**Background**

Contractors who spray field crops and orchards move a 20-litre quadcopter between plots in a pickup, often several times a day. They buy rotor drives, pumps, flight controller and battery separately. They need the bare product to build on: a folding quadcopter frame with spray tank, landing gear, covers and power distribution. We plan 3,000 a year.

**Goals**

- Carry 20 litres (20 kg) of liquid at a take-off mass of 47 kg.
- Take 260 N of thrust from each rotor.
- Carry four 36-inch (914 mm) propellers, with at least 150 mm between neighbouring discs and all hubs within 10 mm of one plane.
- Weigh no more than 12 kg bare, with the tank empty.
- Fold to 650 mm wide, 850 mm long and 720 mm high, standing on its gear.
- Fold, unfold and lock by hand without tools, at no more than 100 N.
- Let one person lift the tank out without tools.
- Survive a 2 g landing on all four feet, with half that force as fore-and-aft drag.

**Constraints**

- The drives clamp on a round 40 mm end with rows of three 4 mm holes, 17 mm apart. Their leads must pass inside the craft with the plugs on (21 x 10 mm in section).
- The battery is a 14-cell pack, 51.8 V, 239 mm wide, loaded from above. It gives about 100 A in hover and 370 A for seconds at full thrust.
- Two pumps draw 8 L/min each through a 12 mm hose.
- The craft works in spray mist, fertiliser, sun and dust, and is rinsed daily.

The designer's answer:

**What the rotors ask for**

At 47 kg the craft weighs 461 N, so each rotor gives 115 N in hover. The 260 N peak sizes the structure. I put the motor clamp about 20 mm from the end of each arm.

The propellers set the span. With pivots 370 mm apart across and 425 mm apart along, and arms that reach 544 mm at 40.5° from the cross axis, the hubs stand about 1,103 mm apart lengthwise, measured at the middle row of motor holes. Less 914 mm, that leaves 189 mm between discs.

**Two long arms on one short side**

Folding is the hard part. A front arm folded back and a rear arm folded forward each cover about 540 mm, but their pivots are only 425 mm apart. In one plane they collide. Arms short enough to meet end to end would be some 210 mm long, and the propellers would overlap. Pivots at two heights with level arms would let them pass, but would put the rotors in two planes.

I lean everything instead. The side beams rise 12° toward the nose, so the front pivots stand 90 mm above the rear ones. The fold axes lean 7.5° forward. Open, the front arms droop and the rear arms rise, and the hubs meet within about 1 mm of one plane. Folded, the front arm climbs aft and the rear arm dips forward, with their axes 145 mm apart. Each tube is bonded in turned by 9.8°, which takes the forward lean off its motor. A sideways lean of about 6° stays, and cancels between left and right.

**Arm, hinge and latch**

The motor clamps fix the tube at 40 mm outside. With a 2 mm wall its section modulus is 2,161 mm³. At the socket's mouth the moment is 260 N x 0.441 m = 115 N m, or 53 MPa, which is easy for roll-wrapped carbon, good for several hundred. The same tube in aluminium would weigh about 330 g against 189 g. An outer glass ply and a glue line keep the tube's carbon off the aluminium root.

At the pivot the moment is 260 x 0.524 = 136 N m. The root's flange presses on one fork plate while the far bush pulls, about 44 mm apart, so the bush sees 3.1 kN. On 8 x 7.5 mm that is 52 MPa, which a PTFE-lined composite bush takes when it hardly moves. The 8 mm shoulder screw bends over the 6.6 mm between the middles of bush and fork plate. That gives about 410 MPa, well within grade 12.9. The latch, at 1.9 kN and 43.5 mm from the pivot against a stop at about 21 mm, adds some 1 kN to each bush. That makes 68 MPa on the bush, which takes 250 MPa at rest, and about 540 MPa in the screw, which yields near 1,080 MPa.

For the lock I consider a spring plunger. It needs clearance: 0.1 mm at 50 mm from the pivot is 1 mm at the motor, and it rattles. An over-centre lever takes up the play. Lever and link press the root on its stop, and the link's pin ends 1.5 mm past the lever's line. The link is a threaded stud, screwed out at assembly until the lever takes 50 N to shut. I estimate 1.9 kN in the link. An acetal catch snaps round the stud and holds it if wear takes the preload. Folded, the tube snaps into a nylon clip.

**A frame round a battery and a tank**

The pack drops in behind the front crossbeam, and the tank sits behind it. The side beams stand 264 mm apart. Two rails of 11.5 mm leave 241 mm for the 239 mm pack. Over the beams the frame is 304 mm wide.

A sandwich of carbon plates would be light, but it needs many spacers and is soft in twist. I use 50 x 20 x 4 mm box beams in 6061-T6, sawn and drilled, with four die-cast A380 corners. The 4 mm wall takes M4 threads, so clips, pads, guides and cables need no inserts. At this volume castings pay for their dies. They also merge fork, lever lugs and beam joints in one piece.

Of each corner's two spigots, the crossbeam's carries more: 260 N x 0.448 m = 116 N m on 2,718 mm³ is 43 MPa at its root. At its first screw I get about 72 MPa if the glue carries nothing. A380 yields near 160 MPa.

The tank is blow-moulded HDPE with a 3 mm wall, and holds 21 litres to the foot of its neck. It stands on three pads, so it cannot rock, and its sump hangs between two guides. The lid seals on soft foam, drawn down by a quarter-turn bar and a rear clasp. Six 1.5 mm vent holes give 10.6 mm². At 16 L/min the air moves at 25 m/s, which costs about 1 kPa, besides what the valve takes to open.

The outlet is a three-way ball valve. Its handle points aft to feed the pumps and forward to drain the tank, and halfway between it shuts both ways. A plain elbow would pour when a hose is taken off, and leave up to 20 kg of liquid in the tank to be lifted. An open valve doesn't stop a hose that slips off and pours chemicals over someone, so two stainless worm-drive clips, for hoses 12 to 22 mm outside, must come in the box for the two barbs; the model lacks them so far. Once out, the drained tank is laid on its back, not stood on the valve.

**Landing gear**

Each skid is one 20 x 2 mm tube, bent soft and aged. A 2 g landing puts 231 N up and 115 N of drag on each foot. With the drag in its worse direction, the front leg sees 68 N m at its socket's mouth, or 146 MPa on 464 mm³, below the roughly 240 MPa at which 6061-T6 yields. Crossbars in moulded tees stop the legs from spreading.

**Power past the pack**

The blade plug stands on the front crossbeam and is rated for 300 A, or 450 A for 10 s. Two copper tails of 16 x 2.5 mm carry 370 A at about 9 A/mm². The main board feeds the front motors. Two links, each a 10 AWG pair with six signal cores, run round the pack and under the side beams in P-clips to two tail boards.

Motor leads run through the tube, the root and a 16 x 26 mm window in the corner casting to a 24 mm port. The plug's diagonal is 23.3 mm, so it passes. ASA covers close on foam tape, split grommets close the ports, the boards are varnished, and both bays drain.

**Assembly and service**

Seats are bonded into the crossbeams, then joined by the side beams on a flat jig. The M5 screws are torqued after the epoxy sets, so no screw draws a wall across a gap. Then come clips, pads, rails, electrics, covers, skids and arms. The tank goes in last and lifts straight out, with the pumps on it.

**Check against the brief**

- 20 litres: met, with 21 litres to the neck. 47 kg: open, with about 16 kg left for battery, drives and pumps, whose masses the buyer must give.
- 260 N per rotor: to be tested with a proof load. Tube, pivot and corner spigot pass by static calculation; fatigue at the spigot's threaded holes has to be worked out.
- Disc gap of 150 mm: met, 189 mm. Hubs within 10 mm: met, about 1 mm nominal.
- 12 kg bare: to be weighed. The estimate of 10.9 kg leaves 1.1 kg for the tank's hold-down and the 370 A parts.
- Folded size: met, about 560 x 740 x 640 mm. The folded latch levers set the width.
- 100 N by hand: the latch is set to 50 N; the clips' snap and the pull that opens latch and catch are to be tested.
- Tank out without tools: met for the bare product. The buyer's pump leads and spray hoses need couplings outside the covers. Full, it is over 20 kg, a heavy lift, so it must be drained first.
- Landing: missed, as nothing holds the tank down on the rebound. The skid passes by calculation; the cast leg sockets need a drop test.
- Motor clamps, plugs and pack width: met, though narrowly. The plugs have 0.7 mm to spare in the ports, and the pack 2 mm between its rails.
- 100 A in hover: plug and connectors meet it, at 25 A per motor and 29 A per link against 45 A. The boards' copper isn't specified yet and must be sized for hover and peak. 370 A at full thrust: missed. The battery plug carries it, but the main board's terminals are rated for 300 A. A quarter of 370 A is 92.5 A, and the connectors of motors and links are rated for 90 A peak. Each link also carries 3 A for a pump and 1 A for nozzles and radar, 96.5 A in all. The terminals must be rated for at least 370 A, the motors' connectors for 92.5 A and the links' for 96.5 A, all for seconds; whether 21 x 10 mm plugs can do that has to be worked out, as larger ones don't fit the ports.
- Pumps: to be tested. The vent holes are large enough by calculation, but both pumps share a 9 mm outlet at 4.2 m/s, and the sharp turn in its valve adds resistance. That loss must be calculated and set against the suction of the buyer's pumps.
- Mist, fertiliser, sun, dust and rinsing: to be tested. The bays have no ingress rating, and the hinges have no seals. Before release the tank needs a UV-stabilised HDPE, and the steel-backed bushes and the stainless screws in aluminium need a corrosion check.
- 3,000 a year: moulding, die casting and sawn stock suit it. A casting die makes at most 12,000 shots a year and lasts some 100,000. How many jigs the curing epoxy ties up is still to be settled.

The frame still has weak spots. The tank has no hold-down, only its weight and the guides, so that load cells can replace the pads. A hard landing could throw it out onto someone, so it needs a strap or catch that opens by hand, with which load cells must be zeroed. The pull that it must hold has to be worked out, and a grip on tank and frame that leaves the lid, the pack and the folded arms free. The hold-down, the hose clips and the 370 A parts are not in the model that follows yet, and all three hold up its release. The liquid's middle lies 93 mm behind the rotors' centre, so as 20 kg drains, trim shifts by about 8 N per rotor. There is no wired stop button; pulling the pack isolates the craft. Nobody can safely reach past turning propellers for that, so the buyer's flight controller must also stop the motors by radio.

design.py (build123d, millimetres) builds the pieces and their assembly, and ends with product, the parts list, where each made piece names the folder of its shop programs. Its other words: bodies: what moves as one, the first standing still; joins: how the copies of a body hold; joints: a tree, each at 0 in the pose drawn; stops: copies that meet at the end of a range; loops: pins that close a linkage; followers: pushed along until they touch; cables: drawn only; order: each copy with the way it comes from, and how far; show: about six seconds of the product at work; limbs: a latch, tab or flap that bends as part of its piece; carries: the load of its use; yearly: how many are made in a year; spec: the ratings, loads, sizes and flows of such a product; drives: what moves each axis; tools: tool points with their payload. Part 1 of 4:

FILE: design.py
"""Folding quadcopter frame for crop spraying, 20 litres: four latched arms, drop-in tank, two skids."""

import functools
import math

from build123d import *


PAYLOAD, THRUST = 20, 260  # kg of liquid; N of each rotor at most
DRAFT, CAST_DRAFT = 0.7, 1.5  # mouldings and seats that fit; free faces of die castings
M3_CLEAR, M4_CLEAR, M5_CLEAR, SNUG_M4 = 3.4, 4.5, 5.5, 4.2

# Centre frame. x is the craft's left, y its tail; "along" is measured on a side beam from a pivot.
FRAME_CENTRE = (0, 29, 428)
FRAME_PITCH = 12  # the side beams rise toward the nose
STAND_TILT = 1.5  # on its skids the craft leans forward from its flight attitude
BEAM_X, BEAM_H = 152, 50  # outer face, height
BEAM_W, BEAM_WALL, BEAM_R = 20, 4, 1  # drawn to 0.1 inside; the wall takes M4 threads
CROSS_Y = -2  # crossbeam's middle, from the pivot
CROSS_SPIGOT, CROSS_SCREWS, CROSS_SCREW_Y = 54, (10, 44), 1
CROSS_FLANGE, CROSS_WEB, CROSS_STOCK = 7.5, 3, 0.3  # the spigot's walls, and the least stock for milling it
CROSS_CORE = (6, 5, 15, (-3.5, 17.5))  # wide, high, deep, place
BLOCK_END, SPIGOT_END = 49, 86
SPIGOT_PLAY, SPIGOT_SIDE_PLAY = 0.1, 0.2  # lines of epoxy, which sets before the screws are torqued
SPIGOT_LEAD, CROSS_LEAD = 1.2, 0.8
BLOCK_TOP = 27
BLOCK_EDGE = [(-5.5, -BLOCK_TOP), (3, -BEAM_H / 2), (BLOCK_END, -BEAM_H / 2), (BLOCK_END, BLOCK_TOP), (7, BLOCK_TOP), (-16, 22)]  # along, up
BLOCK_SCREWS, SPIGOT_SCREWS, FRAME_SCREW_X = (26, 44), (63, 81), 9  # along; from the inner face
CAST_WALL, CAST_RIB, TAP_DEPTH = 4.5, 8, 10.5

# Arm hinge. u runs along the open arm from the pivot, v across it toward the side that it folds to.
PIVOT_X, PIVOT_Y = 185, 217
HINGE_CANT = 19.5  # against the beams, so that folded arms pass each other
ARM_SWEEP, ARM_FOLD, ARM_V = 40.5, 128.5, -5
PIVOT_D, LEVER_BOLT_D, REAM_OVER = 8, 6, 0.03
FORK_GAP, FORK_FLOOR, FORK_TOP, FORK_PLAY = 22, 27.5, 30, 0.15  # half heights
FORK_TIP, FORK_RIM = 42, 3
LAND_FROM, LAND_Y, LAND_R, LAND_STOCK = -10, (-24, 40), 9.525, 0.5  # milled for the bushes
FORK_EDGE = [(31.5, -33), (31.5, -6), (28, 9), (19, 21)]  # u, v
FORK_RIBS = [(16, FORK_RIM, (19, 0)), (24, FORK_RIM, (-23, 0)), (FORK_RIM, 19, (0, -20.5))]  # along u, along v, middle
WALL_V, WALL_END = (-33, -28), 18
CABLE_WINDOW = (16, 26, -20)  # wide, high, x; an XT90 plug passes
LUG_R, LUG_Z = 8.5, (14.6, 20)  # the gap has room for the draft and the paint of seat and lever
BUSH_OD, BUSH_L, BUSH_FLANGE, BUSH_T = 10, 7.5, 15, 1
CHEEK = [(-12, -6), (14, -27), (33, -27), (33, 20), (0, 20), (-12, 8)]
CHEEK_Z, ROOT_WALL_V = (14.5, 21), 13
STOP_U, FLANGE_T, FLANGE_V, FLANGE_STEP = 30, 6, (-31, 21), 11
WAFFLE, WAFFLE_PITCH, WAFFLE_DEPTH, WAFFLE_CELLS = 6.5, 9.5, 3.5, (3, 4)
SOCKET_D, SOCKET_END, SOCKET_FLOOR, ROOT_WAY = 48, 83, 34, 28
BOND = 0.3  # on the diameter, for epoxy on a primed bore
EAR_R, EAR_Z, EAR_SLOT_V = 8, (3.2, 10), -30
ARM_D, ARM_END = 40, 544
ARM_WALL, ARM_PIN_U = 2, 69
MOTOR_HOLE, MOTOR_HOLES, LEAD_HOLE_U = 4, (6, 23, 40), 385
SLEEVE_D, SLEEVE_END = 43, 149
CLAMP_W, CLAMP_D, CLAMP_EAR, CLAMP_SLIT, CLAMP_EAR_T, CLAMP_SCREW_Y = 9, 45, 32, 2, 4, -27.5

# Latch: lever, link and two cross pins
LEVER_AT, LEVER_L, LEVER_SWING = (29, -42), 74, (-21, 80)
LINK_L, PAST_CENTRE = 53, 1.5  # pin to pin; the ear's pin lies so far outside the line of the lever
LEVER_EDGE = [(0, -14), (85, -14), (95, -19), (109, -23), (109, -20), (97, -16), (95.5, 17), (87, 17), (78, 7.5), (0, 7.5), (-6.8, -3)]
LEVER_SIDE = [(-10, 14), (34, 14), (62, 8.5), (112, 8)]  # along, half height
LEVER_WALL, LEVER_KNUCKLE, LEVER_WEB = 3.3, 7.5, -11
LEVER_BEVEL = (8, 34, 2.5, 30)  # from, to, deep, angle: it leads the ear between the cheeks
LONG_PIN, SHORT_PIN = (10, 18), (8, 2 * LEVER_SIDE[2][1])  # bore, length
PIN_PLAY, PIN_CHAMFER, PIN_SPOT, SPOT_FACE = 0.03, 0.5, 0.8, 9.525
STUD_AF, STUD_M, STUD_TIP, STUD_THREAD, STUD_DRILL = 7, 6, 11, 8, 11
STUD_NECK = 26  # round, for the catch; the tip's thread runs out on it without a groove
STUD_GAP = 2.5  # from the stud's shoulder to the long pin: room to set the latch

# Safety catch: two fingers on the root's socket that snap round the shut link; across, and out from the socket's axis
CATCH_U, CATCH_REACH, CATCH_BASE = 73.5, (9, 8.5), (13, 2)  # the saddle's reach inward and the fingers' outward; the saddle's width and thickness
CATCH_FINGER = [(3.1, 25), (3.1, 39), (1.9, 40.2), (1.9, 40.7), (3.5, 43.1), (4.4, 43.1), (4.6, 39.5), (6, 25)]
CATCH_LIFT = 6

# Arm clip; x from the beam's outer face, z from the folded arm's axis
CLIP_REACH, CLIP_T, CLIP_JAW = 172, 21, 40.5
CLIP_EDGE = [
    (3, -80), (11, -80), (23, -52), (63, -30), (66, -28), (66, -24), (57, -20.4), (45, -20), (45, 0), (50, 16), (54, 16), (66, 21),
    (65, 23.5), (55, 22), (46, 24.8), (35, 25), (24, 20), (9.5, 4), (3, -24),
]
CLIP_FOOT, CLIP_SCREW = (42, 44, 3.5), 16
CLIP_CELLS = [
    [(3.6, -77), (9, -77), (19, -53.5), (3.6, -53.5)], [(3.6, -51), (19.5, -51), (19.5, -36.5), (6.5, -36.5), (3.6, -40)], [(22, -49), (34.5, -42.5), (34.5, -36.5), (22, -36.5)],
    [(6.5, -34), (19.5, -34), (19.5, -19), (6.5, -22)], [(22, -34), (34.5, -34), (34.5, -21.5), (28, -17), (22, -18.5)], [(37, -41), (48.5, -34.5), (48.5, -23.5), (37, -22.5)],
    [(51, -33), (62.5, -26.5), (56.5, -23.5), (51, -23.5)], [(7.5, -19), (25.5, -14.5), (22, -7), (21, -1.5), (11.5, -1.5)],
    [(12, 1), (20.7, 1), (22, 7.5), (19, 10.5), (12.5, 3)], [(20.5, 13), (23, 10), (27, 16), (33, 20), (32, 21.7), (25, 18)], [(34, 20.3), (40, 22), (40, 23), (34, 22.6)],
]
CLIP_WEB, FINGER_ROOT, FINGER_LIFT = 3, (24.5, 0, 12), 6.8

# Tank pads, tank guides and battery rails
PAD_H = 38
PAD_EDGE = [(-33, 0), (33, 0), (27, PAD_H), (-27, PAD_H)]
PAD_CELLS = (4, 2)
PAD_Y, PAD_T, PAD_SKIRT, PAD_SCREW, PAD_RIB = -7, 4, 26, (20, -14), 3
PAD_BUFFER = (10, 2.4)  # place and height of the ribs that keep the tank off the screws
GUIDE_Z, GUIDE_ENDS, GUIDE_SCREWS, GUIDE_W, GUIDE_T = -13, (-92, 154), (-84, 8, 112), 20, 3.5
GUIDE_FINS = [[(-76, 0), (-75, 39), (-67, 39), (-66.5, 30), (-20, 9.5), (0, 0)], [(120, 0), (125, 8), (147, 8), (152, 0)]]  # along the beam, inboard
RAIL_ALONG, RAIL_W, RAIL_H, RAIL_T, RAIL_SCREW = 92, 30, 11.5, 3, 11
RAIL_ENDS, RAIL_LEDGE = (-90, 16, 26), 4  # foot, shoulder, point
RAIL_WINDOW = (14, 10, -70)  # wide, high, place: for the sprung catch on the pack's rib

# Landing gear; s runs aft and t up in the skid's plane
SKID_D, SKID_BEND, SKID_LEAN = 20, 50, 7.5
SKID_WALL = 2
LEG_RAKE, LEG_FRONT, LEG_REAR = 21, 43, 6  # to the beam's normal; where the legs meet it, along
SKID_FLOOR, SKID_HUMP, SKID_KNEE = -400, -332, -310
SKID_FRONT, SKID_REAR, SKID_KINK = (-346, -246, -139), (122, 238, 371), 58
FEET, FOOT_L, FOOT_W, FOOT_SOLE = (-287, 271), 30, 27, 14
FOOT_EAR, FOOT_SLIT, FOOT_SCREW = (14, 10.5, 22), 1.5, 17
DRAINS, DRAIN_D = (-310, 294), 3  # under the skid, beside each foot
LEG_SOCKET_D, LEG_MOUTH, LEG_END, LEG_BOLT, LEG_WAY = 28.5, 46, 10.5, 28, 16
LEG_CAP = 3  # shuts the skid's end
LEG_BORE = 51 / 64 * 25.4  # a stock drill
LEG_FLANGE = [(-15, -15), (14.5, -15), (15, 45), (1.5, 45), (1.5, 35), (-5, 32), (-8, 16), (-15, 0)]  # cut back for the pack and its rail
LEG_TOP, LEG_FLANGE_T, LEG_FLATS, LEG_RIB = 22, 8, (30, 9), (5, 25, -1.5)  # the rib's width, length and place; it braces the flange past the first screw
BAR_FRONT, BAR_REAR, BAR_GAP = 80, 132, 14  # down the leg from its socket and from its kink; from the leg's axis
TEE_D, TEE_L, TEE_BRANCH, TEE_GAP, TEE_ANGLE, TEE_PLAY = 26.5, 48, 39, 0.6, 6.9, 0.5
TEE_SCREW, TEE_BOSS, TEE_BOLT, TEE_PAD, TEE_WEB = (-21, 15.5), (9.5, 9), -31, (8.5, 13.8), 3
TEE_NUT_POCKET = (5.7, 2.5)  # across flats, deep

# Nose and tail. A facet is a point on it, the heading of its normal from +x, and the normal's rise.
SHELL_WALL, NOSE_SEAM, TAIL_SEAM = 3, 490, 400
NOSE_FRONT, NOSE_CORNER, CHEEK_CORNER = (0, -335, NOSE_SEAM), (68, -335, NOSE_SEAM), (135, -291, NOSE_SEAM)
CANOPY_BACK = ((0, -139, 0), 90, 0)
CANOPY_FLOOR = ((0, 0, NOSE_SEAM - 15), 0, -90)
SPINE = [(NOSE_FRONT, -90, 12), (NOSE_CORNER, -53, 14), ((63, -327, 527), -21, 41), ((70, -327, 519), -10, 12), CANOPY_BACK, CANOPY_FLOOR]
SPINE_FLANK = [
    ((76, -319, NOSE_SEAM), -63, 13), ((63, -327, 518), -24, 44), ((63, -327, 516), -90, 71), ((108, 0, 0), 0, 0), ((50, 0, 0), 180, 0),
    ((0, -222, 0), 90, 0), ((0, 0, NOSE_SEAM - 10), 0, -90),
]
ROOF = [(-327, 528), (-258, 554), (-186, 572)]  # y, z of the crowned top
CANOPY_CHEEK = [
    (CHEEK_CORNER, -63, 13), (CHEEK_CORNER, -5, 3), ((125, -290, 509), -45, 66), ((131, -240, 523), -18, 35), ((131, -240, 523), 3, 60),
    ((55, 0, 0), 180, 0), CANOPY_BACK, CANOPY_FLOOR,
]
CANOPY_SHOULDER = [
    ((100, -216, 553), -54, 69), ((100, -216, 553), -51, 44), ((100, -216, 553), -10, 34), ((126, 0, 0), 0, 0), ((0, -268, 0), -90, 0),
    ((60, 0, 0), 180, 0), CANOPY_BACK, CANOPY_FLOOR,
]
NOTCH_FLANK, NOTCH_Y, SHELF_Y, SHELF_Z = ((45, -205, 565), -59, -1), -205, -176.5, 518
HORN_TIP = (87, -142, 544)
CANOPY_HORN = [
    (HORN_TIP, 180, 1), (HORN_TIP, 90, 2), (HORN_TIP, 90, 63), ((99, -142, 541), 3, 40), ((98, -216, 553), -10, 34),
    ((45, -215, 565), -59, 0), CANOPY_FLOOR,
]
BOSS_AT, BOSS_TILT, BOSS_D, BOSS_H, BOSS_FLARE = (0, -289, 559), 12, 70, 26, 13  # flared for the mould
TURRET_AT, TURRET_D, TURRET_H, TURRET_FLARE = (126, -187, 580), 27, 82, 4.5
SKIRT_Y, SKIRT_Z = (-197, -166), 506.5  # the canopy's skirt steps up over the frame
BULKHEAD_X, BULKHEAD_TOP, BULKHEAD_D = (87, 150), 570, 39.5
KEEL_Z, NOSE_BACK = 402, ((0, -176, 448), 90, -1)
NOSE_TOP = ((0, 0, NOSE_SEAM + 15), 0, 90)
NOSE_KEEL = [
    (NOSE_FRONT, -90, -22), (NOSE_CORNER, -53, -20), ((78, -283, KEEL_Z), 0, -52), ((76, -329, NOSE_SEAM), -10, -3),
    ((0, 0, KEEL_Z), 0, -90), NOSE_BACK, NOSE_TOP,
]
NOSE_CHEEK = [(CHEEK_CORNER, -63, -18), (CHEEK_CORNER, -5, -2), ((135, -278, 430), -90, -80), ((105, -176, 448), 52, -1), ((66, 0, 0), 180, 0), NOSE_BACK, NOSE_TOP]
CAMERA_RECESS = [((0, -300, 467), 90, 10), ((49, -325, 467), 41, 8), ((0, -325, 467), 90, 80), ((0, -360, 0), -90, 0), ((0, 0, 380), 0, -90)]
CHIN_NOTCH = [((0, -292, 419), 90, 77), ((27, -292, 419), 0, 55), ((0, -360, 0), -90, 0), ((0, 0, 380), 0, -90)]
LAMP_RECESS = [
    ((106, -288, 458), 117, 14), ((92, -304, 462), 190, 3), ((122, -289, 458), 10, 3), ((107, -296, 463), 117, 80),
    ((0, -340, 0), -90, 0), ((0, 0, 395), 0, -90),
]
PORT_AT, PORT_D, PORT_L, PORT_HOLE = (-221, 461), 34, 15, 24  # y, z of the motor leads' port; an XT90 plug passes its hole
NOSE_LINK_AT, TAIL_LINK_AT, TAIL_PORT_AT = (73, 428), (101, 267), (277, 378)
NOSE_DRAINS, TAIL_DRAINS = [(66, -280), (25, -200)], [(25, 243)]
NOSE_POSTS, TAIL_POSTS = [(106, -264), (123, -246)], [(118, 284), (45, 312)]  # covers to shells
NOSE_POST_Z = NOSE_SEAM + 10  # where the pillars of the nose meet the canopy's posts
SHELL_SCREWS, CANOPY_SCREW = (-50, 0, 50), (58, -3)  # shells to crossbeams
WELL_D, WELL_WALL, POST_D, PILOT, PILOT_DRAFT = 9, 2, 6.4, 2.4, 0.55
TAIL_SIDE, TAIL_END = (138, 298, TAIL_SEAM), (0, 334, TAIL_SEAM)
TAIL_FLOOR, TAIL_FRONT, TAIL_STEP = 344, 235, 255.2
TAIL_TUB = [
    (TAIL_SIDE, 0, -2), (TAIL_SIDE, 67, -12), (TAIL_END, 82, -12), ((75, TAIL_FRONT, 358), -66, -1), ((0, TAIL_FRONT, 358), -90, -1),
    ((0, 0, TAIL_FLOOR), 0, -90), ((0, 0, TAIL_SEAM + 15), 0, 90),
]
TAIL_COVER = [
    (TAIL_SIDE, 0, 2), (TAIL_SIDE, 67, 25), (TAIL_END, 82, 25), ((138, 270, 416), 12, 42), ((110, 270, 424), 80, 80),
    ((120, 240, 425), -90, 72), ((0, 230, 415), -90, 20), ((0, 0, TAIL_SEAM - 15), 0, -90),
]
TAIL_NOTCH = [((0, TAIL_STEP, TAIL_SEAM), 90, -2), ((88, TAIL_STEP, TAIL_SEAM), 30, -2), ((0, 190, 0), -90, 0)]
TAIL_SKIRT_Z, TAIL_RIB = 413, (87, 140, 432)  # the rib's ends and top

# Closed-cell foam in the bays' seams: free thickness, and the gap that it fills
TAPE_T, TAPE_GAP, STRIP_T, STRIP_GAP = 2, 1.35, 3, 2
CANOPY_SEAL = [(100, -180), (106, -196.5), (146, -196.5), (146, -167), (106, -167), (100, -175)]  # its left end
CANOPY_SEAL_R, PLUG_SEAL_W, COVER_SEAL = 1, 3, (274, 6)

# Electrics
PACK_VOLTS, PLUG_PEAK_AMPS = 51.8, 450
MOTOR_AMPS, PUMP_AMPS, AUX_AMPS = 45, 3, 1  # continuous
BOARD_CORNER, MAIN_BORE, TAIL_BORE, XT90_BORE = 3, 4.3, 3.2, 4.8
MAIN_BOARD, MAIN_HOLES, STANDOFF_L = (190, 46, 2), (148, 32), 10
TAIL_BOARD, TAIL_HOLES, TAIL_BOARD_AT = (80, 40, 1.6), 71, (47, 281, 356)
PLUG_BASE, PLUG_TOWER, PLUG_CORNER, PLUG_SCREW_X, PLUG_EAR_T, PLUG_Y = (72, 18, 14.8), (66, 13, 26), 2, 42, 4, -189
BLADE, BLADES, BLADE_PITCH = (1.5, 9, 13), 12, 4.8
BUS_BAR, BUS_GRIP, POLE_X = ((BLADES // 2 - 1) * BLADE_PITCH + BLADE[0], BLADE[1], 4), 0.04, BLADES * BLADE_PITCH / 4
STRAP, STRAP_Z, STRAP_BEND, STRAP_HOLE = (16, 2.5), 8, 4, 7  # each pole's copper tail; it leaves the plug so far over the crossbeam
TERMINAL, TERMINAL_THREAD, TERMINAL_Y, TERMINAL_PIN, TERMINAL_PITCH, TERMINAL_BORE = (16, 16, 11), 9.5, 8, (2, 3.5), 4, 2.3
SHEET_T, SHEET_R = 1.52, 2
BRACKET_AT, BRACKET_BASE, BRACKET_HOLES = (0, -241, 426), (128, 54), (114, 36)
BRACKET_NECK, BRACKET_CORNER = 4, 5
BRACKET_MAST, BRACKET_WINDOW = (50, 90, 40), (24, 50)  # wide, high, the antenna shelf's reach
XT90, JWPF = (21, 10, 17, 11), (12, 10, 12, 4)  # long, wide, high, pin pitch
MAIN_SOCKET_X, TAIL_SOCKET_X = (36, 56), (8, 25)  # for the motor, for the link
SOCKET_Y, SIGNAL_Y, TAIL_SIGNAL_X, SIGNAL_BOW = 5, -15, -9, 11
LINK_WIRES, LINK_SPREAD = [(2.6, -1.5, 5), (-2.6, -1.5, 5), (0, 2.4, 4)], 1.5  # place in the bundle and diameter: a 10 AWG pair in silicone, and six signal cores
LINK_FORE = [((93, -152, 417), 18, -30), ((123, -144, 398), 25, -25), ((142, -116, 393), 88, 10), ((140, -81, 404), 100, 10)]  # round the pack and its rail: place, heading, rise
LINK_AFT = [((118, 200, 334), 105, -40), ((103, 245, 318), 95, 0)]
RADAR_AT, RADAR_BRACKET, RADAR_SCREW_Y = (0, 287, TAIL_FLOOR), (84, 56, 42), 18  # wide, long, deep
RADAR_CHEEK, RADAR_SLOT = (88, 12), (24, 68, 27)  # reach and waist; the slots' length, reach and depth
P_CLIP_Y, P_CLIP_X = (-65, 0, 124), 145.5

# Tank, blown in a mould that opens fore and aft
TANK_WALL, TANK_R, TANK_COVE, TANK_SEAM = 3, 7, 2, 122
TANK_FRONT, TANK_CORNER = ((0, -47, 0), -90, 0), ((91, -47, 0), -50, 0)
RIDGE = (113, TANK_SEAM, 574)
TANK_REAR_Y, SUMP_Y = 305, (-36, 224.5)
TANK_SHOULDER, TANK_SIDE = (RIDGE, 18, 56), ((159, TANK_SEAM, 0), -1, 0)
TANK_TOP = [
    ((48, -49, 565), -52, 79), (RIDGE, -17, 65), TANK_SHOULDER, ((165, 140, 527), 14, 33), ((0, TANK_SEAM, 580), -90, 89),
    ((0, TANK_SEAM, 580), 90, 82), ((0, 236, 563), 90, 50), ((0, TANK_REAR_Y, 0), 90, 0), ((165, 177, 0), 21, 0),
    ((139, 246, 0), 39, 0), ((114, 246, 548), 52, 24), ((165, 176, 455), 45, -60),
]
TANK_BACK = [TANK_FRONT, TANK_CORNER, TANK_SIDE, (TANK_SIDE[0], 2, 0), *TANK_TOP]
TANK_PANEL, PANEL_RISE, PANEL_SLOPE = [(14, 504), (70, 494), (114, 462), (114, 544), (14, 531)], 1.5, 55  # y, z
TANK_EAR = [((166, 110, 0), -48, 0), ((167, TANK_SEAM, 0), -2, 0), ((167, TANK_SEAM, 0), 2, 0), ((0, 109, 455), -90, -50), ((0, 109, 540), -90, 60), *TANK_TOP]
TANK_RAMP, SHOULDER_UNDER = ((0, 66, 486), 90, 50), ((0, -35, 498), 90, 89)
TANK_PILLARS = [TANK_FRONT, TANK_CORNER, ((100, -38, 0), -10, 0), ((0, -47, 478), -90, -38), ((0, 0, 525), 0, 90), ((0, 0, 0), 90, 0)]
SUMP_FLOOR, SUMP_SEAM, OUTLET_Y = 212, 133, 165  # the outlet stands clear of the mould's pinch-off seam
SUMP_HIP, SUMP_CHINE = (120, 28, 315), (123, 58, 288)
SUMP_BILGE = (SUMP_CHINE, 21, -31)
SUMP_UNDER = [
    ((0, SUMP_Y[0], 0), -90, 0), ((0, 0, 525), 0, 90), ((0, 0, SUMP_FLOOR), 0, -90), ((0, SUMP_Y[0], 290), -90, -58),
    ((123, 58, 280), -46, -58), SUMP_BILGE,
]
SUMP_FRONT = [((100, SUMP_Y[0], 0), -24, 0), (SUMP_HIP, -1, 0), (SUMP_HIP, -17, -12), ((0, 110, 0), 90, 0), *SUMP_UNDER]
SUMP_REAR = [
    (SUMP_HIP, -12, 8), (SUMP_CHINE, -2, 1), (SUMP_CHINE, 2, -1), ((0, SUMP_Y[1], 0), 90, 0),
    ((0, SUMP_Y[1], 238), 90, -45), SUMP_FRONT[0], *SUMP_UNDER,
]
ROOF_CHANNEL = [((0, -47, 552), 90, -85), ((34, -47, 552), 16, -40), ((0, 30, 570), 90, -10), ((0, -80, 0), -90, 0)]
BATTERY_RECESS = [((0, SUMP_Y[0], 0), 90, 0), ((63, -49, 0), 8, 0), ((0, -49, 521), 90, 82), ((60, -49, 518), 12, 44), ((0, -80, 0), -90, 0)]
TICKS, TICK = (470, 486, 502), (14, 1.6, 0.4)
SHOULDER_NUT_AT = (156, 558)  # y, z
PUMP_NUT_Y, PUMP_NUT_Z = (135, 183), 270  # for a pump under each side of the sump
OUTLET_HOLE, TANK_LIFT = 21, 400

# Collar, lid and latch; z from the collar's lower edge
LID_AT, LID_SIZE = (0, 141, 587), (113, 207, 34)
NECK_IN, NECK_TOP, NECK_SCREW_Z = 4, 10.9, 5
COLLAR_HOLE, COLLAR_LEAD = 5, 1  # room for a blown neck
KNOB_HOLE, BAR_PILOT = 3.8, (2.8, 11.3)  # for a 3.5 mm tapping screw
COLLAR_TOP, COLLAR_WALL, COLLAR_MOUTH_IN, LIP_H = 17, 2.5, 16, 2.5
GASKET_IN, GASKET_T, GASKET_W, GASKET_SQUEEZE, GASKET_GRIP = 3, 6, 6, 2.4, 0.4  # foam
WASHER_T, SEAL_SQUEEZE = 2, 0.4  # solid rubber
LID_TOP, LID_RECESS, LID_SLOT, LID_SLOT_X = 29, (80, 150, 2), (13, 138, 6), 30
LID_BOSS, LID_RIM, LID_NOTCH = (42, 34), 17.6, (45, 4)
CLASP, CLASP_GAP, CLASP_OPEN = (52, 2.6, 33), 2, 4.5  # wide, thick, high; from the collar; how far a thumb bends it
CLASP_WINDOW, CLASP_LEAD = (36, 25.6), (1.5, 6)
TEETH, TOOTH, TOOTH_PITCH = 4, (2, 3.8, 25.5), 9  # wide, reach, top
LID_RIB = 2
BRACE_T, BRACE_AT, BRACE_FOOT, BRACE_IN, BRACE_SLOPE = 1.5, (24, 22), 16, 13, 55  # ribs under the lid; their ends rise over the collar's rim
HINGE_PIN, HINGE_R, LID_OPEN = (-110.5, 9.7), 4, 188.5
PIN_TIGHT, PIN_FREE = 3.9, 4.3  # in the collar, in the lid
LID_LUGS, COLLAR_LUGS, LUG_T = (10.5, 17.5), (7, 21), 3.3
KNOB_R, KNOB_TOP, KNOB_TAB, KNOB_TURN = 41, 41, (60, 24), 90
KNOB_RIM, KNOB_DISH, KNOB_RIDGE = 5, 1.3, (2.5, 40, 20)  # the ridge's width, length and place
KNOB_WALL, KNOB_HOLLOW, KNOB_FINGER = 3, 3.3, (2.6, 15)
STEM_D, STEM_END, DRIVE_AF, STEM_WELL = 14, 20, 10, (8, 23)
BAR_L, BAR_W, BAR_T, HUB_D, BAR_STOP = 93, 16, 3, 18, (11, 2)  # a stop's side and wall
BAR_RIB, BAR_BEVEL, BAR_BOSS = (76, 2.2, 10), (12, 2.8), (7.5, 10)
VENT_Y, VENT_STEM, VENT_HOLE, VENT_HOLES, VENT_RING_R, O_RING = 30, 2.5, 1.5, 6, 3.3, (14, 2)


# Bought parts
CAP_HEAD = {3: (5.5, 2.5), 4: (7, 3), 6: (10, 5)}  # ISO 4762: head, key
SHOULDER_HEAD = {6: (10, 4.5, 3), 8: (13, 5.5, 4)}  # ISO 7379: head, height, key
SHOULDER_TIP = {6: (5, 9.5, 3.86, 2.4), 8: (6, 11, 4.58, 2.6)}  # thread and its length, neck and its length
WASHER = {5: (5.3, 10, 3), 6: (6.4, 12, 3)}  # spacers, which keep the nuts off the shoulder screws' necks
BUTTON_HEAD = {3: (5.7, 1.65, 2), 4: (7.6, 2.2, 2.5), 5: (9.5, 2.75, 3)}  # ISO 7380: head, height, key
SUNK_HEAD = {5: (11.2, 3)}  # ISO 10642: head, key
PAN_HEAD = {2.9: (5.5, 2.4), 3.5: (6.6, 2.9)}
LOCK_NUT = {3: (5.5, 2.4, 4), 4: (7, 3.2, 5), 5: (8, 4.7, 6.2), 6: (10, 5.2, 7)}  # ISO 10511: flats, hexagon, height
LID_PIN_SIZE, STANDOFF_STUD = (4, 18), 8
RIVET_NUT_BODY, RIVET_NUT_HEAD, RIVET_NUT_NECK, RIVET_NUT_THREAD = (6, 12), (9, 1), (4.7, 4), 6.5  # diameter, length
P_CLIP_D, P_CLIP_W, P_CLIP_T, P_CLIP_REACH = 12, 10, 1.2, 14
GROMMET_D, GROMMET_LIP, GROMMET_BARB, GROMMET_SKIN = 28, 2, 0.8, 0.6
OUTLET_THREAD, OUTLET_FLANGE, OUTLET_BORE, OUTLET_DROP, HOSE_D = (20.955, 1.814, 16), (34, 3), 9, 13, 12  # G1/2
VALVE_AF, VALVE_BALL_R, VALVE_STEM, VALVE_HANDLE = 26, 11, (8, 6), (9, 38, 5)  # the handle turns below the hoses
STRAINER, VENT_D = (34, 9, 26, 30), 10  # nut, then basket


def sin(angle):
    return math.sin(math.radians(angle))


def cos(angle):
    return math.cos(math.radians(angle))


def tan(angle):
    return math.tan(math.radians(angle))


def spot(place, *point):
    """A point given in a placed frame."""
    return (place * Pos(*point)).position


def way(place, *direction):
    """A direction given in a placed frame."""
    return spot(place, *direction) - place.position


BASE = (Align.CENTER, Align.CENTER, Align.MIN)
HANG = (Align.CENTER, Align.CENTER, Align.MAX)
FLIP = Rot(180, 0, 0)
SIDES = (1, -1)  # left, right

FRAME = Pos(FRAME_CENTRE) * Rot(-FRAME_PITCH, 0, 0)
BEAM_IN, BEAM_MID = BEAM_X - BEAM_W, BEAM_X - BEAM_W / 2
PIVOT_FRONT, PIVOT_REAR = (spot(FRAME, 0, end * PIVOT_Y, 0) for end in (-1, 1))
CROSS_FRONT, CROSS_REAR = PIVOT_FRONT + (0, CROSS_Y, 0), PIVOT_REAR - (0, CROSS_Y, 0)

# Frames within a hinge seat, whose origin is the pivot
ARM = Rot(0, 0, -ARM_SWEEP)
ON_BEAM = Rot(-HINGE_CANT, 0, 0)
UPRIGHT = Rot(FRAME_PITCH - HINGE_CANT, 0, 0)
SEAT_IN, SEAT_OUT = BEAM_IN - PIVOT_X, BEAM_X - PIVOT_X
SEAT_SEAM = SEAT_OUT - BEAM_WALL - SPIGOT_SIDE_PLAY
SEAT_WEB = SEAT_SEAM + CAST_WALL
LINK_PIN = (LEVER_AT[0] + LEVER_L, LEVER_AT[1])
EAR_PIN = (LINK_PIN[0] - math.sqrt(LINK_L**2 - PAST_CENTRE**2), LEVER_AT[1] - PAST_CENTRE)
LONG_FLAT, SHORT_FLAT = (bore / 2 - PIN_SPOT for bore, _ in (LONG_PIN, SHORT_PIN))
STUD_L = LINK_L - LONG_FLAT - SHORT_FLAT - STUD_GAP
LINK_LEAN = math.degrees(math.asin(PAST_CENTRE / LINK_L))
FOLDED_SPAN = (spot(Rot(0, 0, ARM_FOLD), *EAR_PIN, 0) - Vector(LEVER_AT)).length
LINK_SWING = round(LINK_LEAN + math.degrees(math.acos((LEVER_L**2 + LINK_L**2 - FOLDED_SPAN**2) / (2 * LEVER_L * LINK_L))), 2)
LATCH_GIVE = math.degrees((math.dist(EAR_PIN, LEVER_AT) - LEVER_L + LINK_L) / -EAR_PIN[1])  # of the arm, at dead centre
MOTOR_TWIST = math.degrees(math.atan(tan(HINGE_CANT - FRAME_PITCH) / cos(ARM_SWEEP)))  # takes the hinge's forward lean off the motor
CLIP_X = PIVOT_X + CLIP_REACH * cos(ARM_FOLD - ARM_SWEEP) - ARM_V * sin(ARM_FOLD - ARM_SWEEP) - BEAM_X
CLIP_DROP = CLIP_REACH * tan(HINGE_CANT)

# The skid's plane holds the lower inner edge of the beam, and its s axis is level on the floor.
SKID_SLOPE = math.degrees(math.atan(tan(FRAME_PITCH - STAND_TILT) / cos(SKID_LEAN)))
SKID_PLANE = FRAME * Pos(BEAM_IN, 0, -BEAM_H / 2) * Rot(0, -SKID_LEAN, 0) * Rot(SKID_SLOPE, 0, 0)
LEG_TURN = Rot(0, -SKID_LEAN, 0) * Rot(-LEG_RAKE, 0, 0)
LEG_SEAT = Plane(LEG_TURN.inverse())  # the socket's flange, seen from its tube
LEG_DROP = BLOCK_TOP - BEAM_H / 2  # the rear sockets sit on the seats' raised side
LEG_X = {"front": BEAM_IN, "rear": BEAM_IN + LEG_DROP * tan(SKID_LEAN)}
FRONT_LEG = FRAME * Pos(LEG_X["front"], LEG_FRONT - PIVOT_Y, -BEAM_H / 2) * LEG_TURN
REAR_LEG = FRAME * Pos(LEG_X["rear"], PIVOT_Y - LEG_REAR, -BLOCK_TOP) * Rot(0, -SKID_LEAN, 0) * Rot(LEG_RAKE, 0, 0)
LEG_SCREWS = [(FRAME_SCREW_X, along - LEG_FRONT) for along in SPIGOT_SCREWS]
CRAFT = Pos(0, 0, FOOT_SOLE - spot(Rot(STAND_TILT, 0, 0) * SKID_PLANE, 0, 0, SKID_FLOOR).Z) * Rot(STAND_TILT, 0, 0)


def outline(points, radius=0):
    with BuildSketch() as sketch:
        Polygon(*points, align=None)
        if radius:
            fillet(sketch.vertices(), radius)
    return sketch.sketch


def oblong(length, width, radius=0, at=(0, 0)):
    x, y = at
    return outline([(x + i * length / 2, y + j * width / 2) for i, j in ((-1, -1), (1, -1), (1, 1), (-1, 1))], radius)


def disc(diameter, at=(0, 0)):
    with BuildSketch() as sketch:
        with Locations(at):
            Circle(diameter / 2)
    return sketch.sketch


def hexagon(flats):
    with BuildSketch() as sketch:
        RegularPolygon(flats / 2, 6, major_radius=False)
    return sketch.sketch


def mirrored(half):
    """A whole outline from its half above the first axis."""
    return [*half, *((a, -b) for a, b in reversed(half))]


def drafted(sketch, plane, depth, draft=DRAFT):
    """A sketch on a plane, drawn out by depth to either side of it, and narrowing by the draft."""
    solid = Solid.extrude_taper(sketch.face(), (0, 0, abs(depth)), draft) if draft else Solid.extrude(sketch.face(), (0, 0, abs(depth)))
    return plane.location * (solid if depth > 0 else solid.mirror(Plane.XY))


def both_ways(sketch, plane, depth, draft=DRAFT):
    """The same, to both sides of a parting plane."""
    return drafted(sketch, plane, depth, draft).fuse(drafted(sketch, plane, -depth, draft))


def level(z):
    return Plane.XY.offset(z)


def facing(heading, rise):
    return Vector(cos(heading) * cos(rise), sin(heading) * cos(rise), sin(rise))


def faceted(facets, inset=0.0, halves=SIDES):
    """A block cut down to its facets, each moved in by inset: a symmetric body, or with halves=[1] one that lies left of the middle."""
    with BuildPart() as block:
        with Locations(FRAME_CENTRE):
            Box(500, 900, 500)
        for point, heading, rise in facets:
            normal = facing(heading, rise)
            origin = Vector(point) - normal * inset
            for side in halves if abs(normal.X) > 1e-6 else [1]:
                split(bisect_by=Plane((side * origin.X, origin.Y, origin.Z), z_dir=(side * normal.X, normal.Y, normal.Z)), keep=Keep.BOTTOM)
    return block.part.solid()


def grown(solid, by):
    """A body with an even skin put on it or taken off, which rounds its edges."""
    return solid.offset_3d(None, by, kind=Kind.ARC)


def pair(solid):
    return [solid, solid.mirror(Plane.YZ)]


def drill(place, diameter, depth):
    """Cuts a drilled hole with its 118 degree point, down the z axis of a place."""
    point = diameter / 2 / tan(59)
    add(place * Solid.make_cylinder(diameter / 2, depth + 2, Plane((0, 0, -depth))).fuse(Solid.make_cone(diameter / 2, 0, point, Plane((0, 0, -depth), z_dir=(0, 0, -1)))), mode=Mode.SUBTRACT)


def tap(place, size, depth):
    """Cuts a blind tapped hole: the thread at its major diameter, and the drill's run beyond it."""
    pitch = PITCH[size]
    add(place * Solid.make_cylinder(size / 2, depth + 2, Plane((0, 0, -depth))), mode=Mode.SUBTRACT)
    drill(place, size - pitch, depth + 2 * pitch)


def through(place, diameter, length):
    """Cuts a hole along the z axis of a place, half its length to each side."""
    add(place * Solid.make_cylinder(diameter / 2, length, Plane((0, 0, -length / 2))), mode=Mode.SUBTRACT)


PITCH = {4: 0.7, 5: 0.8, 6: 1}
ALONG_X, ALONG_Y = Rot(0, 90, 0), Rot(-90, 0, 0)


# ---- Centre frame

def box_section():
    with BuildSketch() as section:
        RectangleRounded(BEAM_W, BEAM_H, BEAM_R)
        Rectangle(BEAM_W - 2 * BEAM_WALL, BEAM_H - 2 * BEAM_WALL, mode=Mode.SUBTRACT)
    return section.sketch


# Screw places in the left side beam, whose origin is its middle; z points out of the wall.
BEAM_L = 2 * (PIVOT_Y - BLOCK_END)
CLIP_ON_BEAM = [turn * Pos(BEAM_W / 2, -PIVOT_Y, 0) * Rot(HINGE_CANT, 0, 0) * Pos(0, CLIP_REACH, 0) for turn in (Pos(), FLIP)]
CLIP_HOLES = [Pos(0, side * CLIP_SCREW, -CLIP_DROP) * ALONG_X for side in SIDES]
PAD_ON_BEAM = Pos(-BEAM_W / 2, PAD_Y, BEAM_H / 2) * Plane.YZ.location
PAD_HOLES = [Pos(side * PAD_SCREW[0], PAD_SCREW[1], 0) * FLIP for side in SIDES]
GUIDE_ON_BEAM = Plane((-BEAM_W / 2, 0, GUIDE_Z), (0, 1, 0), (-1, 0, 0)).location
GUIDE_HOLES = [Pos(along, 0, 0) for along in GUIDE_SCREWS]
RAIL_ON_BEAM = Pos(-BEAM_W / 2, RAIL_ALONG - PIVOT_Y, 0) * Rot(FRAME_PITCH, 0, 0) * Plane((0, 0, 0), (0, -1, 0), (-1, 0, 0)).location
RAIL_HOLES = [Pos(0, side * RAIL_SCREW, 0) for side in SIDES]
P_CLIP_HOLES = [Pos(P_CLIP_X - BEAM_MID, y, -BEAM_H / 2) * FLIP for y in P_CLIP_Y]
BEAM_CLEAR = [Pos(BEAM_IN + FRAME_SCREW_X - BEAM_MID, 0, 0) * turn * Pos(0, end * (PIVOT_Y - along), BEAM_H / 2) for turn in (Pos(), Rot(0, 180, 0)) for end in (-1, 1) for along in SPIGOT_SCREWS]
ON_SIDE_BEAM = [*((clip, CLIP_HOLES) for clip in CLIP_ON_BEAM), (PAD_ON_BEAM, PAD_HOLES), (GUIDE_ON_BEAM, GUIDE_HOLES), (RAIL_ON_BEAM, RAIL_HOLES)]
BEAM_TAPPED = [*(place * hole for place, holes in ON_SIDE_BEAM for hole in holes), *P_CLIP_HOLES]


def make_left_beam():
    with BuildPart() as beam:
        with BuildSketch(Plane.XZ):
            add(box_section())
        extrude(amount=BEAM_L / 2, both=True)
        for hole in BEAM_CLEAR:
            through(hole, M5_CLEAR, 3 * BEAM_WALL)
        for hole in BEAM_TAPPED:
            through(hole, 4, 3 * BEAM_WALL)
    return beam.part


def make_right_beam():
    return mirror(make_left_beam(), Plane.YZ)


# Screw places in the front crossbeam. The rear one is the same section, turned end for end.
CROSS_CLEAR = [turn * Pos(side * (BEAM_IN - x), CROSS_SCREW_Y, BEAM_H / 2) for turn in (Pos(), Rot(0, 180, 0)) for side in SIDES for x in CROSS_SCREWS]
SHELL_HOLES = [Pos(x, 0, -BEAM_H / 2) * FLIP for x in SHELL_SCREWS]
PLUG_HOLES = [Pos(side * PLUG_SCREW_X, PLUG_Y - CROSS_FRONT.Y, BEAM_H / 2) for side in SIDES]
CANOPY_HOLES = [Pos(side * CANOPY_SCREW[0], CANOPY_SCREW[1], BEAM_H / 2) for side in SIDES]
BOARD_ON_CROSSBEAM = Pos(0, -BEAM_W / 2, 0) * Plane.XZ.location
BOARD_HOLES = [Pos(i * MAIN_HOLES[0] / 2, j * MAIN_HOLES[1] / 2, 0) for i in SIDES for j in SIDES]
COVER_SEAL_AT = BOARD_ON_CROSSBEAM * Pos(0, TAIL_SEAM - CROSS_REAR.Z + COVER_SEAL[1] / 2 + 0.7, 0)
PAD_ON_CROSSBEAM = Pos(0, BEAM_W / 2, BEAM_H / 2) * Plane.XZ.location
CROSS_TAPPED = {"front": [*SHELL_HOLES, *PLUG_HOLES, *CANOPY_HOLES, *(BOARD_ON_CROSSBEAM * hole for hole in BOARD_HOLES)], "rear": [*SHELL_HOLES, *(PAD_ON_CROSSBEAM * hole for hole in PAD_HOLES)]}


def crossbeam(tapped):
    with BuildPart() as beam:
        with BuildSketch(Plane.YZ):
            add(box_section())
        extrude(amount=BEAM_IN, both=True)
        for hole in CROSS_CLEAR:
            with Locations(hole):
                CounterSinkHole(M5_CLEAR / 2, SUNK_HEAD[5][0] / 2, 1.5 * BEAM_WALL, 90)
        for hole in tapped:
            through(hole, 4, 3 * BEAM_WALL)
    return beam.part


def make_front_crossbeam():
    return crossbeam(CROSS_TAPPED["front"])


def make_rear_crossbeam():
    return crossbeam(CROSS_TAPPED["rear"])


def on_arm(u, v):
    return tuple(spot(ARM, u, v, 0))[:2]


def on_beam(along, up):
    return tuple(spot(ON_BEAM, 0, along, up))[1:]


def flange_plan(room=0):
    """The arm root's flange, seen along the pivot; its back is the stop of the open arm."""
    (low, high), front = FLANGE_V, STOP_U + FLANGE_T
    return both_ways(outline([(STOP_U, low - 4.4 * room), (front, low - 4.4 * room), (front, high), (STOP_U, high)]), Plane.XY, FORK_TOP + room)


def lug_gap(reach=90):
    """The room between the lever's lugs, which opens toward the front."""
    bolt = on_arm(*LEVER_AT)[1]
    return drafted(oblong(2 * reach, 2 * (LUG_Z[0] + (reach + bolt) * tan(DRAFT))), Plane.XZ.offset(reach), -reach)


SPIGOT_W, SPIGOT_H = BEAM_W - 2 * (BEAM_WALL + SPIGOT_SIDE_PLAY), BEAM_H - 2 * (BEAM_WALL + SPIGOT_PLAY)
CROSS_SEAM = Plane(UPRIGHT * Plane.YZ.offset(SEAT_IN).location)
SPIGOT_TAPPED = [ON_BEAM * Pos(SEAT_IN + FRAME_SCREW_X, along, 0) * turn * Pos(0, 0, SPIGOT_H / 2) for turn in (Pos(), FLIP) for along in SPIGOT_SCREWS]
BLOCK_TAPPED = [ON_BEAM * Pos(LEG_X["rear"] - PIVOT_X + FRAME_SCREW_X, along, BLOCK_TOP) for along in BLOCK_SCREWS]
CROSS_SPIGOT_TAPPED = [UPRIGHT * Pos(SEAT_IN - x, CROSS_Y + CROSS_SCREW_Y, 0) * turn * Pos(0, 0, SPIGOT_H / 2) for turn in (Pos(), FLIP) for x in CROSS_SCREWS]


def beam_spigot():
    """Its tip has a lead-in on the three sides that the core forms."""
    with BuildPart() as spigot:
        add(drafted(oblong(SPIGOT_END - BLOCK_END + 4, SPIGOT_H, 0, ((SPIGOT_END + BLOCK_END - 4) / 2, 0)), Plane.YZ.offset(SEAT_SEAM), -SPIGOT_W))
        chamfer(spigot.faces().sort_by(Axis.Y)[-1].edges().sort_by(Axis.X)[:3], SPIGOT_LEAD)
    return spigot.part


def cross_spigot_section():
    return oblong(SPIGOT_W, SPIGOT_H, 1, (CROSS_Y, 0))


def cross_spigot_stock():
    """What the mill takes off the crossbeam's spigot, to leave it parallel and with a lead-in."""
    with BuildPart() as spigot:
        extrude(cross_spigot_section(), -CROSS_SPIGOT)
        chamfer(spigot.faces().sort_by(Axis.Z)[0].edges(), CROSS_LEAD)
    return drafted(oblong(BEAM_W, BEAM_H, 0, (CROSS_Y, 0)), CROSS_SEAM, -CROSS_SPIGOT - 1, 0).cut(CROSS_SEAM.location * spigot.part)


def cross_cores(room=0):
    """Two pins from the fork's side, which take the mass out of the block behind the spigot's flanges."""
    wide, high, deep, (y, z) = CROSS_CORE
    return [drafted(oblong(wide + room, high + room, 1.5, (y, side * z)), CROSS_SEAM.offset(SEAT_WEB - SEAT_IN + 0.5), -deep - room, CAST_DRAFT) for side in SIDES]


@functools.cache
def seat_casting():
    """The corner of the frame: a fork for the arm, lugs for the lever, and a spigot for each beam."""
    beam_seam = Plane(ON_BEAM * Plane.YZ.offset(SEAT_SEAM).location)
    front = on_arm(-5, WALL_V[0])
    plate = [(SEAT_SEAM + 1, front[1] + 4), front, *(on_arm(*corner) for corner in FORK_EDGE), (SEAT_WEB, FORK_TIP - 1), (SEAT_SEAM + 1, FORK_TIP - 1)]
    with BuildPart() as seat:
        # fork, with a rim and three ribs on each plate
        add(both_ways(outline(plate, 1.5), Plane.XY, FORK_TOP, DRAFT))
        tray = [(SEAT_WEB + FORK_RIM, front[1] + 8), *(on_arm(u - FORK_RIM, v * 0.88) for u, v in FORK_EDGE), (SEAT_WEB + FORK_RIM, FORK_TIP - 7)]
        for side in SIDES:
            add(drafted(outline(tray, 2), level(side * FORK_TOP), side * (FORK_FLOOR - FORK_TOP), 5), mode=Mode.SUBTRACT)
            for long, wide, middle in FORK_RIBS:
                add(ARM * drafted(oblong(long, wide, 0, middle), level(side * FORK_FLOOR), side * (FORK_TOP - FORK_FLOOR - 0.5), 5))
        # the gap opens outward, with stock for the lands under the bushes
        gap = mirrored([(x, FORK_GAP + FORK_PLAY - LAND_STOCK + (x - LAND_FROM) * tan(DRAFT)) for x in (SEAT_WEB, 50)])
        inside = [on_arm(-60, WALL_V[1]), on_arm(60, WALL_V[1]), on_arm(60, 80), on_arm(-60, 80)]
        add(both_ways(outline(gap), Plane.XZ, 80, 0) & both_ways(outline(inside), Plane.XY, 40, 0), mode=Mode.SUBTRACT)
        add(ARM * flange_plan(0.5), mode=Mode.SUBTRACT)  # the stop faces
        # lugs for the lever, and room for it between them
        lug = outline([(-2, WALL_V[0] + 2), (LEVER_AT[0] - 5, LEVER_AT[1] - 6), (LEVER_AT[0], WALL_V[0] + 2)]) + disc(2 * LUG_R, LEVER_AT)
        add((ARM * both_ways(lug, Plane.XY, LUG_Z[1])).cut(lug_gap()))
        add(lug_gap() & ARM * both_ways(oblong(30, 30, 0, (WALL_END + 15, WALL_V[1] - 14)), Plane.XY, FORK_TOP, 0), mode=Mode.SUBTRACT)
        wide, high, x = CABLE_WINDOW
        add(drafted(oblong(wide, high, 4, (x, 0)), Plane.XZ.offset(45), -35, CAST_DRAFT), mode=Mode.SUBTRACT)
        # web, corner block and the side beam's spigot, cored between the screw ribs
        web = [(front[1] + 5.5, -FORK_GAP - 1), *(on_beam(*corner) for corner in BLOCK_EDGE[1:4]), (FORK_TIP - 1, FORK_FLOOR), *(on_beam(*corner) for corner in BLOCK_EDGE[4:]), (front[1] + 5.5, FORK_GAP)]
        add(drafted(outline(web), Plane.YZ.offset(SEAT_SEAM), CAST_WALL, CAST_DRAFT) & both_ways(oblong(40, 200, 0, (SEAT_WEB - 20.6, 0)), Plane.XY, 50))
        add(drafted(outline(BLOCK_EDGE, 1), beam_seam, SEAT_IN - SEAT_SEAM))
        add(ON_BEAM * beam_spigot())
        ribs = [*BLOCK_SCREWS, *SPIGOT_SCREWS]
        for start, end in zip(ribs, ribs[1:]):
            in_block = end < BLOCK_END
            low, high = (-BEAM_H / 2, BLOCK_TOP) if in_block else (-SPIGOT_H / 2, SPIGOT_H / 2)
            core = oblong(end - start - CAST_RIB, high - low - 2 * CAST_WALL, 2, ((start + end) / 2, (low + high) / 2))
            add(drafted(core, beam_seam.offset(SEAT_IN - SEAT_SEAM), SEAT_SEAM - SEAT_IN - (0 if in_block else CAST_WALL - 1), CAST_DRAFT), mode=Mode.SUBTRACT)
        # the crossbeam's spigot is a channel, whose hollow runs on through the block
        stock = CROSS_STOCK + CROSS_SPIGOT * tan(DRAFT)
        add(drafted(oblong(SPIGOT_W + 2 * stock, SPIGOT_H + 2 * stock, 1 + stock, (CROSS_Y, 0)), CROSS_SEAM, -CROSS_SPIGOT))
        back, lip, half = CROSS_Y - SPIGOT_W / 2 + CROSS_WEB, CROSS_Y + SPIGOT_W / 2, SPIGOT_H / 2 - CROSS_FLANGE
        reach, room = BLOCK_SCREWS[0] - CAST_RIB / 2 + 1, SPIGOT_H / 2 - CAST_WALL
        hollow = [(back, -half), (lip + 0.5, -half), (lip + 1.5, -room - 4), (reach - 4.5, -room - 6.5), (reach + 4, room - 0.5), (lip + 1.5, room + 3), (lip + 0.5, half), (back, half)]
        add(drafted(outline(hollow, 1), CROSS_SEAM.offset(-CROSS_SPIGOT), CROSS_SPIGOT + SEAT_SEAM - SEAT_IN), mode=Mode.SUBTRACT)
        add(cross_cores(), mode=Mode.SUBTRACT)
    return seat.part

def make_seat_a():
    """Front left, and upside down rear left."""
    with BuildPart() as seat:
        add(seat_casting())
        add(drafted(oblong(LAND_Y[1] - LAND_Y[0], 2 * (FORK_GAP + FORK_PLAY), LAND_R, (sum(LAND_Y) / 2, 0)), Plane.YZ.offset(LAND_FROM), 50, 0), mode=Mode.SUBTRACT)
        add(cross_spigot_stock(), mode=Mode.SUBTRACT)
        through(Pos(), PIVOT_D + REAM_OVER, 70)
        through(ARM * Pos(*LEVER_AT), LEVER_BOLT_D + REAM_OVER, 50)
        for hole in (*SPIGOT_TAPPED, *BLOCK_TAPPED):
            tap(hole, 5, TAP_DEPTH)
        for hole in CROSS_SPIGOT_TAPPED:
            through(hole, 5, 3 * CROSS_FLANGE)
    return seat.part


def make_seat_b():
    return mirror(make_seat_a(), Plane.XY)


def clip_body():
    return both_ways(outline(CLIP_EDGE, 0.8), Plane.XZ, CLIP_T / 2)


def make_arm_clip():
    """A ribbed jaw and a springy finger, on a foot with two screws."""
    wide, high, thick = CLIP_FOOT
    with BuildPart() as clip:
        add(clip_body())
        for side in SIDES:
            face = Plane.XZ.offset(side * CLIP_T / 2)
            add(drafted(disc(CLIP_JAW + CLIP_T * tan(DRAFT), (CLIP_X, 0)), face, -side * CLIP_T / 2), mode=Mode.SUBTRACT)
            for cell in CLIP_CELLS:
                add(drafted(outline(cell), face, -side * (CLIP_T - CLIP_WEB) / 2), mode=Mode.SUBTRACT)
        sole = outline(mirrored([(-wide / 2, 7), (-CLIP_T / 2, high / 2 + 1), (CLIP_T / 2, high / 2 + 1), (wide / 2, 7)]), 2)
        add(Pos(0, 0, -CLIP_DROP) * (both_ways(oblong(2 * thick, high), Plane.XZ, wide) & drafted(sole, Plane.YZ, 2 * thick, 0)))
        for hole in CLIP_HOLES:
            through(hole, M4_CLEAR, 3 * thick)
    return clip.part


def make_tank_pad():
    """Sits on a beam and is screwed to its side; a load cell can take its place."""
    (x0, _), _, (x1, _), _ = PAD_EDGE
    with BuildPart() as pad:
        add(drafted(outline([(x0, -PAD_SKIRT), (-x0, -PAD_SKIRT), *PAD_EDGE[1:], PAD_EDGE[0]], 1.5), Plane.XY, -PAD_T))
        add(drafted(outline(PAD_EDGE, 1.5), Plane.XY, BEAM_W - 1))
        cell_w, cell_h = ((size - PAD_RIB) / count - PAD_RIB for size, count in zip((2 * x1, PAD_H), PAD_CELLS))
        for cell in GridLocations(cell_w + PAD_RIB, cell_h + PAD_RIB, *PAD_CELLS).local_locations:
            x, y = cell.position.X, cell.position.Y + PAD_H / 2
            lean = [(abs(x) > cell_w) * math.copysign((-x0 - x1) * (1 - (y + j * cell_h / 2) / PAD_H), x) for j in (-1, 1)]
            corners = [(x + i * cell_w / 2 + (i * x > 0) * lean[j > 0], y + j * cell_h / 2) for i, j in ((-1, -1), (1, -1), (1, 1), (-1, 1))]
            add(drafted(outline(corners, 1), level(BEAM_W - 1), 1 - BEAM_W), mode=Mode.SUBTRACT)
        for side in SIDES:
            add(drafted(oblong(PAD_RIB, PAD_H + PAD_SKIRT - 6, 1, (side * PAD_BUFFER[0], (PAD_H - PAD_SKIRT) / 2)), level(-PAD_T), -PAD_BUFFER[1]))
        for hole in PAD_HOLES:
            through(hole, M4_CLEAR, 3 * PAD_T)
    return pad.part


def make_tank_guide():
    """Its fins stand 2.5 mm off the sump, whose funnel leads it in: the hooked one stops the tank forward, and both stop it sideways."""
    front, rear = GUIDE_ENDS
    with BuildPart() as guide:
        add(drafted(oblong(rear - front, GUIDE_W, 4, ((front + rear) / 2, 0)), Plane.XY, GUIDE_T))
        for fin in GUIDE_FINS:
            add(both_ways(outline(fin, 0.8), Plane.XZ, GUIDE_W, 0) & drafted(oblong(2 * rear, GUIDE_T), level(1), 2 * GUIDE_W))
        for hole in GUIDE_HOLES:
            through(hole, M4_CLEAR, 3 * GUIDE_T)
    return guide.part


def make_battery_rail():
    """A channel that guides the rib on the pack's end; its point leads the pack in, and its ledge carries it."""
    foot, shoulder, point = RAIL_ENDS
    with BuildPart() as rail:
        add(drafted(outline([(-RAIL_W / 2, foot), (RAIL_W / 2, foot), (RAIL_W / 2, point), (-RAIL_W / 2, point)], 3), Plane.XY, RAIL_H))
        groove = RAIL_W - 2 * RAIL_T
        add(drafted(oblong(groove, 2 * point - foot - RAIL_LEDGE, 1.5, (0, point + (foot + RAIL_LEDGE) / 2)), level(RAIL_H), RAIL_T - RAIL_H), mode=Mode.SUBTRACT)
        add(drafted(oblong(*RAIL_WINDOW[:2], 1.5, (0, RAIL_WINDOW[2])), level(RAIL_T), -RAIL_T), mode=Mode.SUBTRACT)
        split(bisect_by=Plane((0, shoulder, RAIL_H), z_dir=(0, RAIL_H - RAIL_T + 1, point - shoulder)), keep=Keep.BOTTOM)
        for hole in RAIL_HOLES:
            through(hole, M4_CLEAR, 3 * RAIL_T)
    return rail.part


# ---- Arms and latches

ARM_AXIS = Pos(0, ARM_V, 0) * ALONG_X
ARM_PIN = Pos(ARM_PIN_U, ARM_V - SOCKET_D / 2, 0) * Rot(90, 0, 0)
TUBE_TURNS = [Rot(0, 0, MOTOR_TWIST), Rot(0, 0, 180 - MOTOR_TWIST)]  # one tube serves both hands of the twist


def root_hollow():
    """The way for the motor leads, open to the lever's side."""
    return drafted(oblong(STOP_U + 20, 2 * CHEEK_Z[0] + 1, 2, (STOP_U / 2 - 10, 0)), Plane.XZ.offset(-FLANGE_V[0] + 1), FLANGE_V[0] - 1 - ROOT_WALL_V)


def ear_slot():
    return drafted(oblong(50, 2 * EAR_Z[0] + 0.6, 0, (EAR_PIN[0], 0)), Plane.XZ.offset(54), -54 - EAR_SLOT_V - 1.5)


@functools.cache
def root_casting():
    """The arm's end of the hinge, with its bore as cored."""
    low, high = FLANGE_V
    with BuildPart() as root:
        add(both_ways(outline(CHEEK, 3), Plane.XY, CHEEK_Z[1]))
        add(root_hollow(), mode=Mode.SUBTRACT)
        for cell in GridLocations(WAFFLE_PITCH, WAFFLE_PITCH, *WAFFLE_CELLS).local_locations:
            add(drafted(oblong(WAFFLE, WAFFLE, 1, (cell.position.X + STOP_U / 2, cell.position.Y)), Plane.XZ.offset(-CHEEK[4][1]), WAFFLE_DEPTH, 5), mode=Mode.SUBTRACT)
        # the flange rises past the fork, whose edges stop it
        face = mirrored([(low - 1, FORK_TOP - 3), (low + 3, FORK_TOP), (FLANGE_STEP - 5, FORK_TOP), (FLANGE_STEP + 3, CHEEK_Z[1]), (high + 1, CHEEK_Z[1])])
        add(flange_plan() & both_ways(outline(face), Plane.YZ, 50, 0))
        with Locations(ARM_AXIS * Pos(0, 0, SOCKET_FLOOR)):
            Cylinder(SOCKET_D / 2, SOCKET_END - SOCKET_FLOOR, align=BASE)
        chamfer(root.faces().sort_by(Axis.X)[-1].edges(), 1)
        # ear for the link's pin
        u, v = EAR_PIN
        ear = [(STOP_U + 2, ARM_V - 10), (STOP_U + 2, low + 1), (u - EAR_R, low - 3), (u - EAR_R, v - EAR_R), (u + EAR_R, v - EAR_R), (u + EAR_R + 6, ARM_V - 18), (u + EAR_R + 6, ARM_V - 10)]
        with BuildSketch() as plan:
            Polygon(*ear, align=None)
            fillet(plan.vertices().group_by(Axis.Y)[0], EAR_R - 0.5)
        add(both_ways(plan.sketch, Plane.XY, EAR_Z[1], CAST_DRAFT).cut(ear_slot()))
        for core in root_cores():
            add(core, mode=Mode.SUBTRACT)
    return root.part


def root_cores():
    mouth = Plane(ARM_AXIS * Pos(0, 0, SOCKET_END))
    return [drafted(disc(ARM_D + BOND - 0.6), mouth, SOCKET_FLOOR + 0.5 - SOCKET_END), drafted(disc(ROOT_WAY), mouth.offset(SOCKET_FLOOR + 1 - SOCKET_END), STOP_U - SOCKET_FLOOR - 2, CAST_DRAFT)]


def make_arm_root():
    with BuildPart() as root:
        add(root_casting())
        with Locations(ARM_AXIS * Pos(0, 0, SOCKET_FLOOR)):
            Cylinder((ARM_D + BOND) / 2, SOCKET_END, align=BASE, mode=Mode.SUBTRACT)
        with Locations(ARM_AXIS * Pos(0, 0, SOCKET_END - 0.5)):
            Cone((ARM_D + BOND) / 2, (ARM_D + BOND) / 2 + 1, 1, align=BASE, mode=Mode.SUBTRACT)
        through(Pos(), BUSH_OD, 50)
        for turn in (Pos(), FLIP):
            with Locations(turn * Pos(0, 0, CHEEK_Z[1] - 0.5)):
                Cone(BUSH_OD / 2, BUSH_OD / 2 + 1, 1, align=BASE, mode=Mode.SUBTRACT)
        through(Pos(*EAR_PIN), LONG_PIN[0], 30)
        through(ARM_PIN, 4, 12)
    return root.part
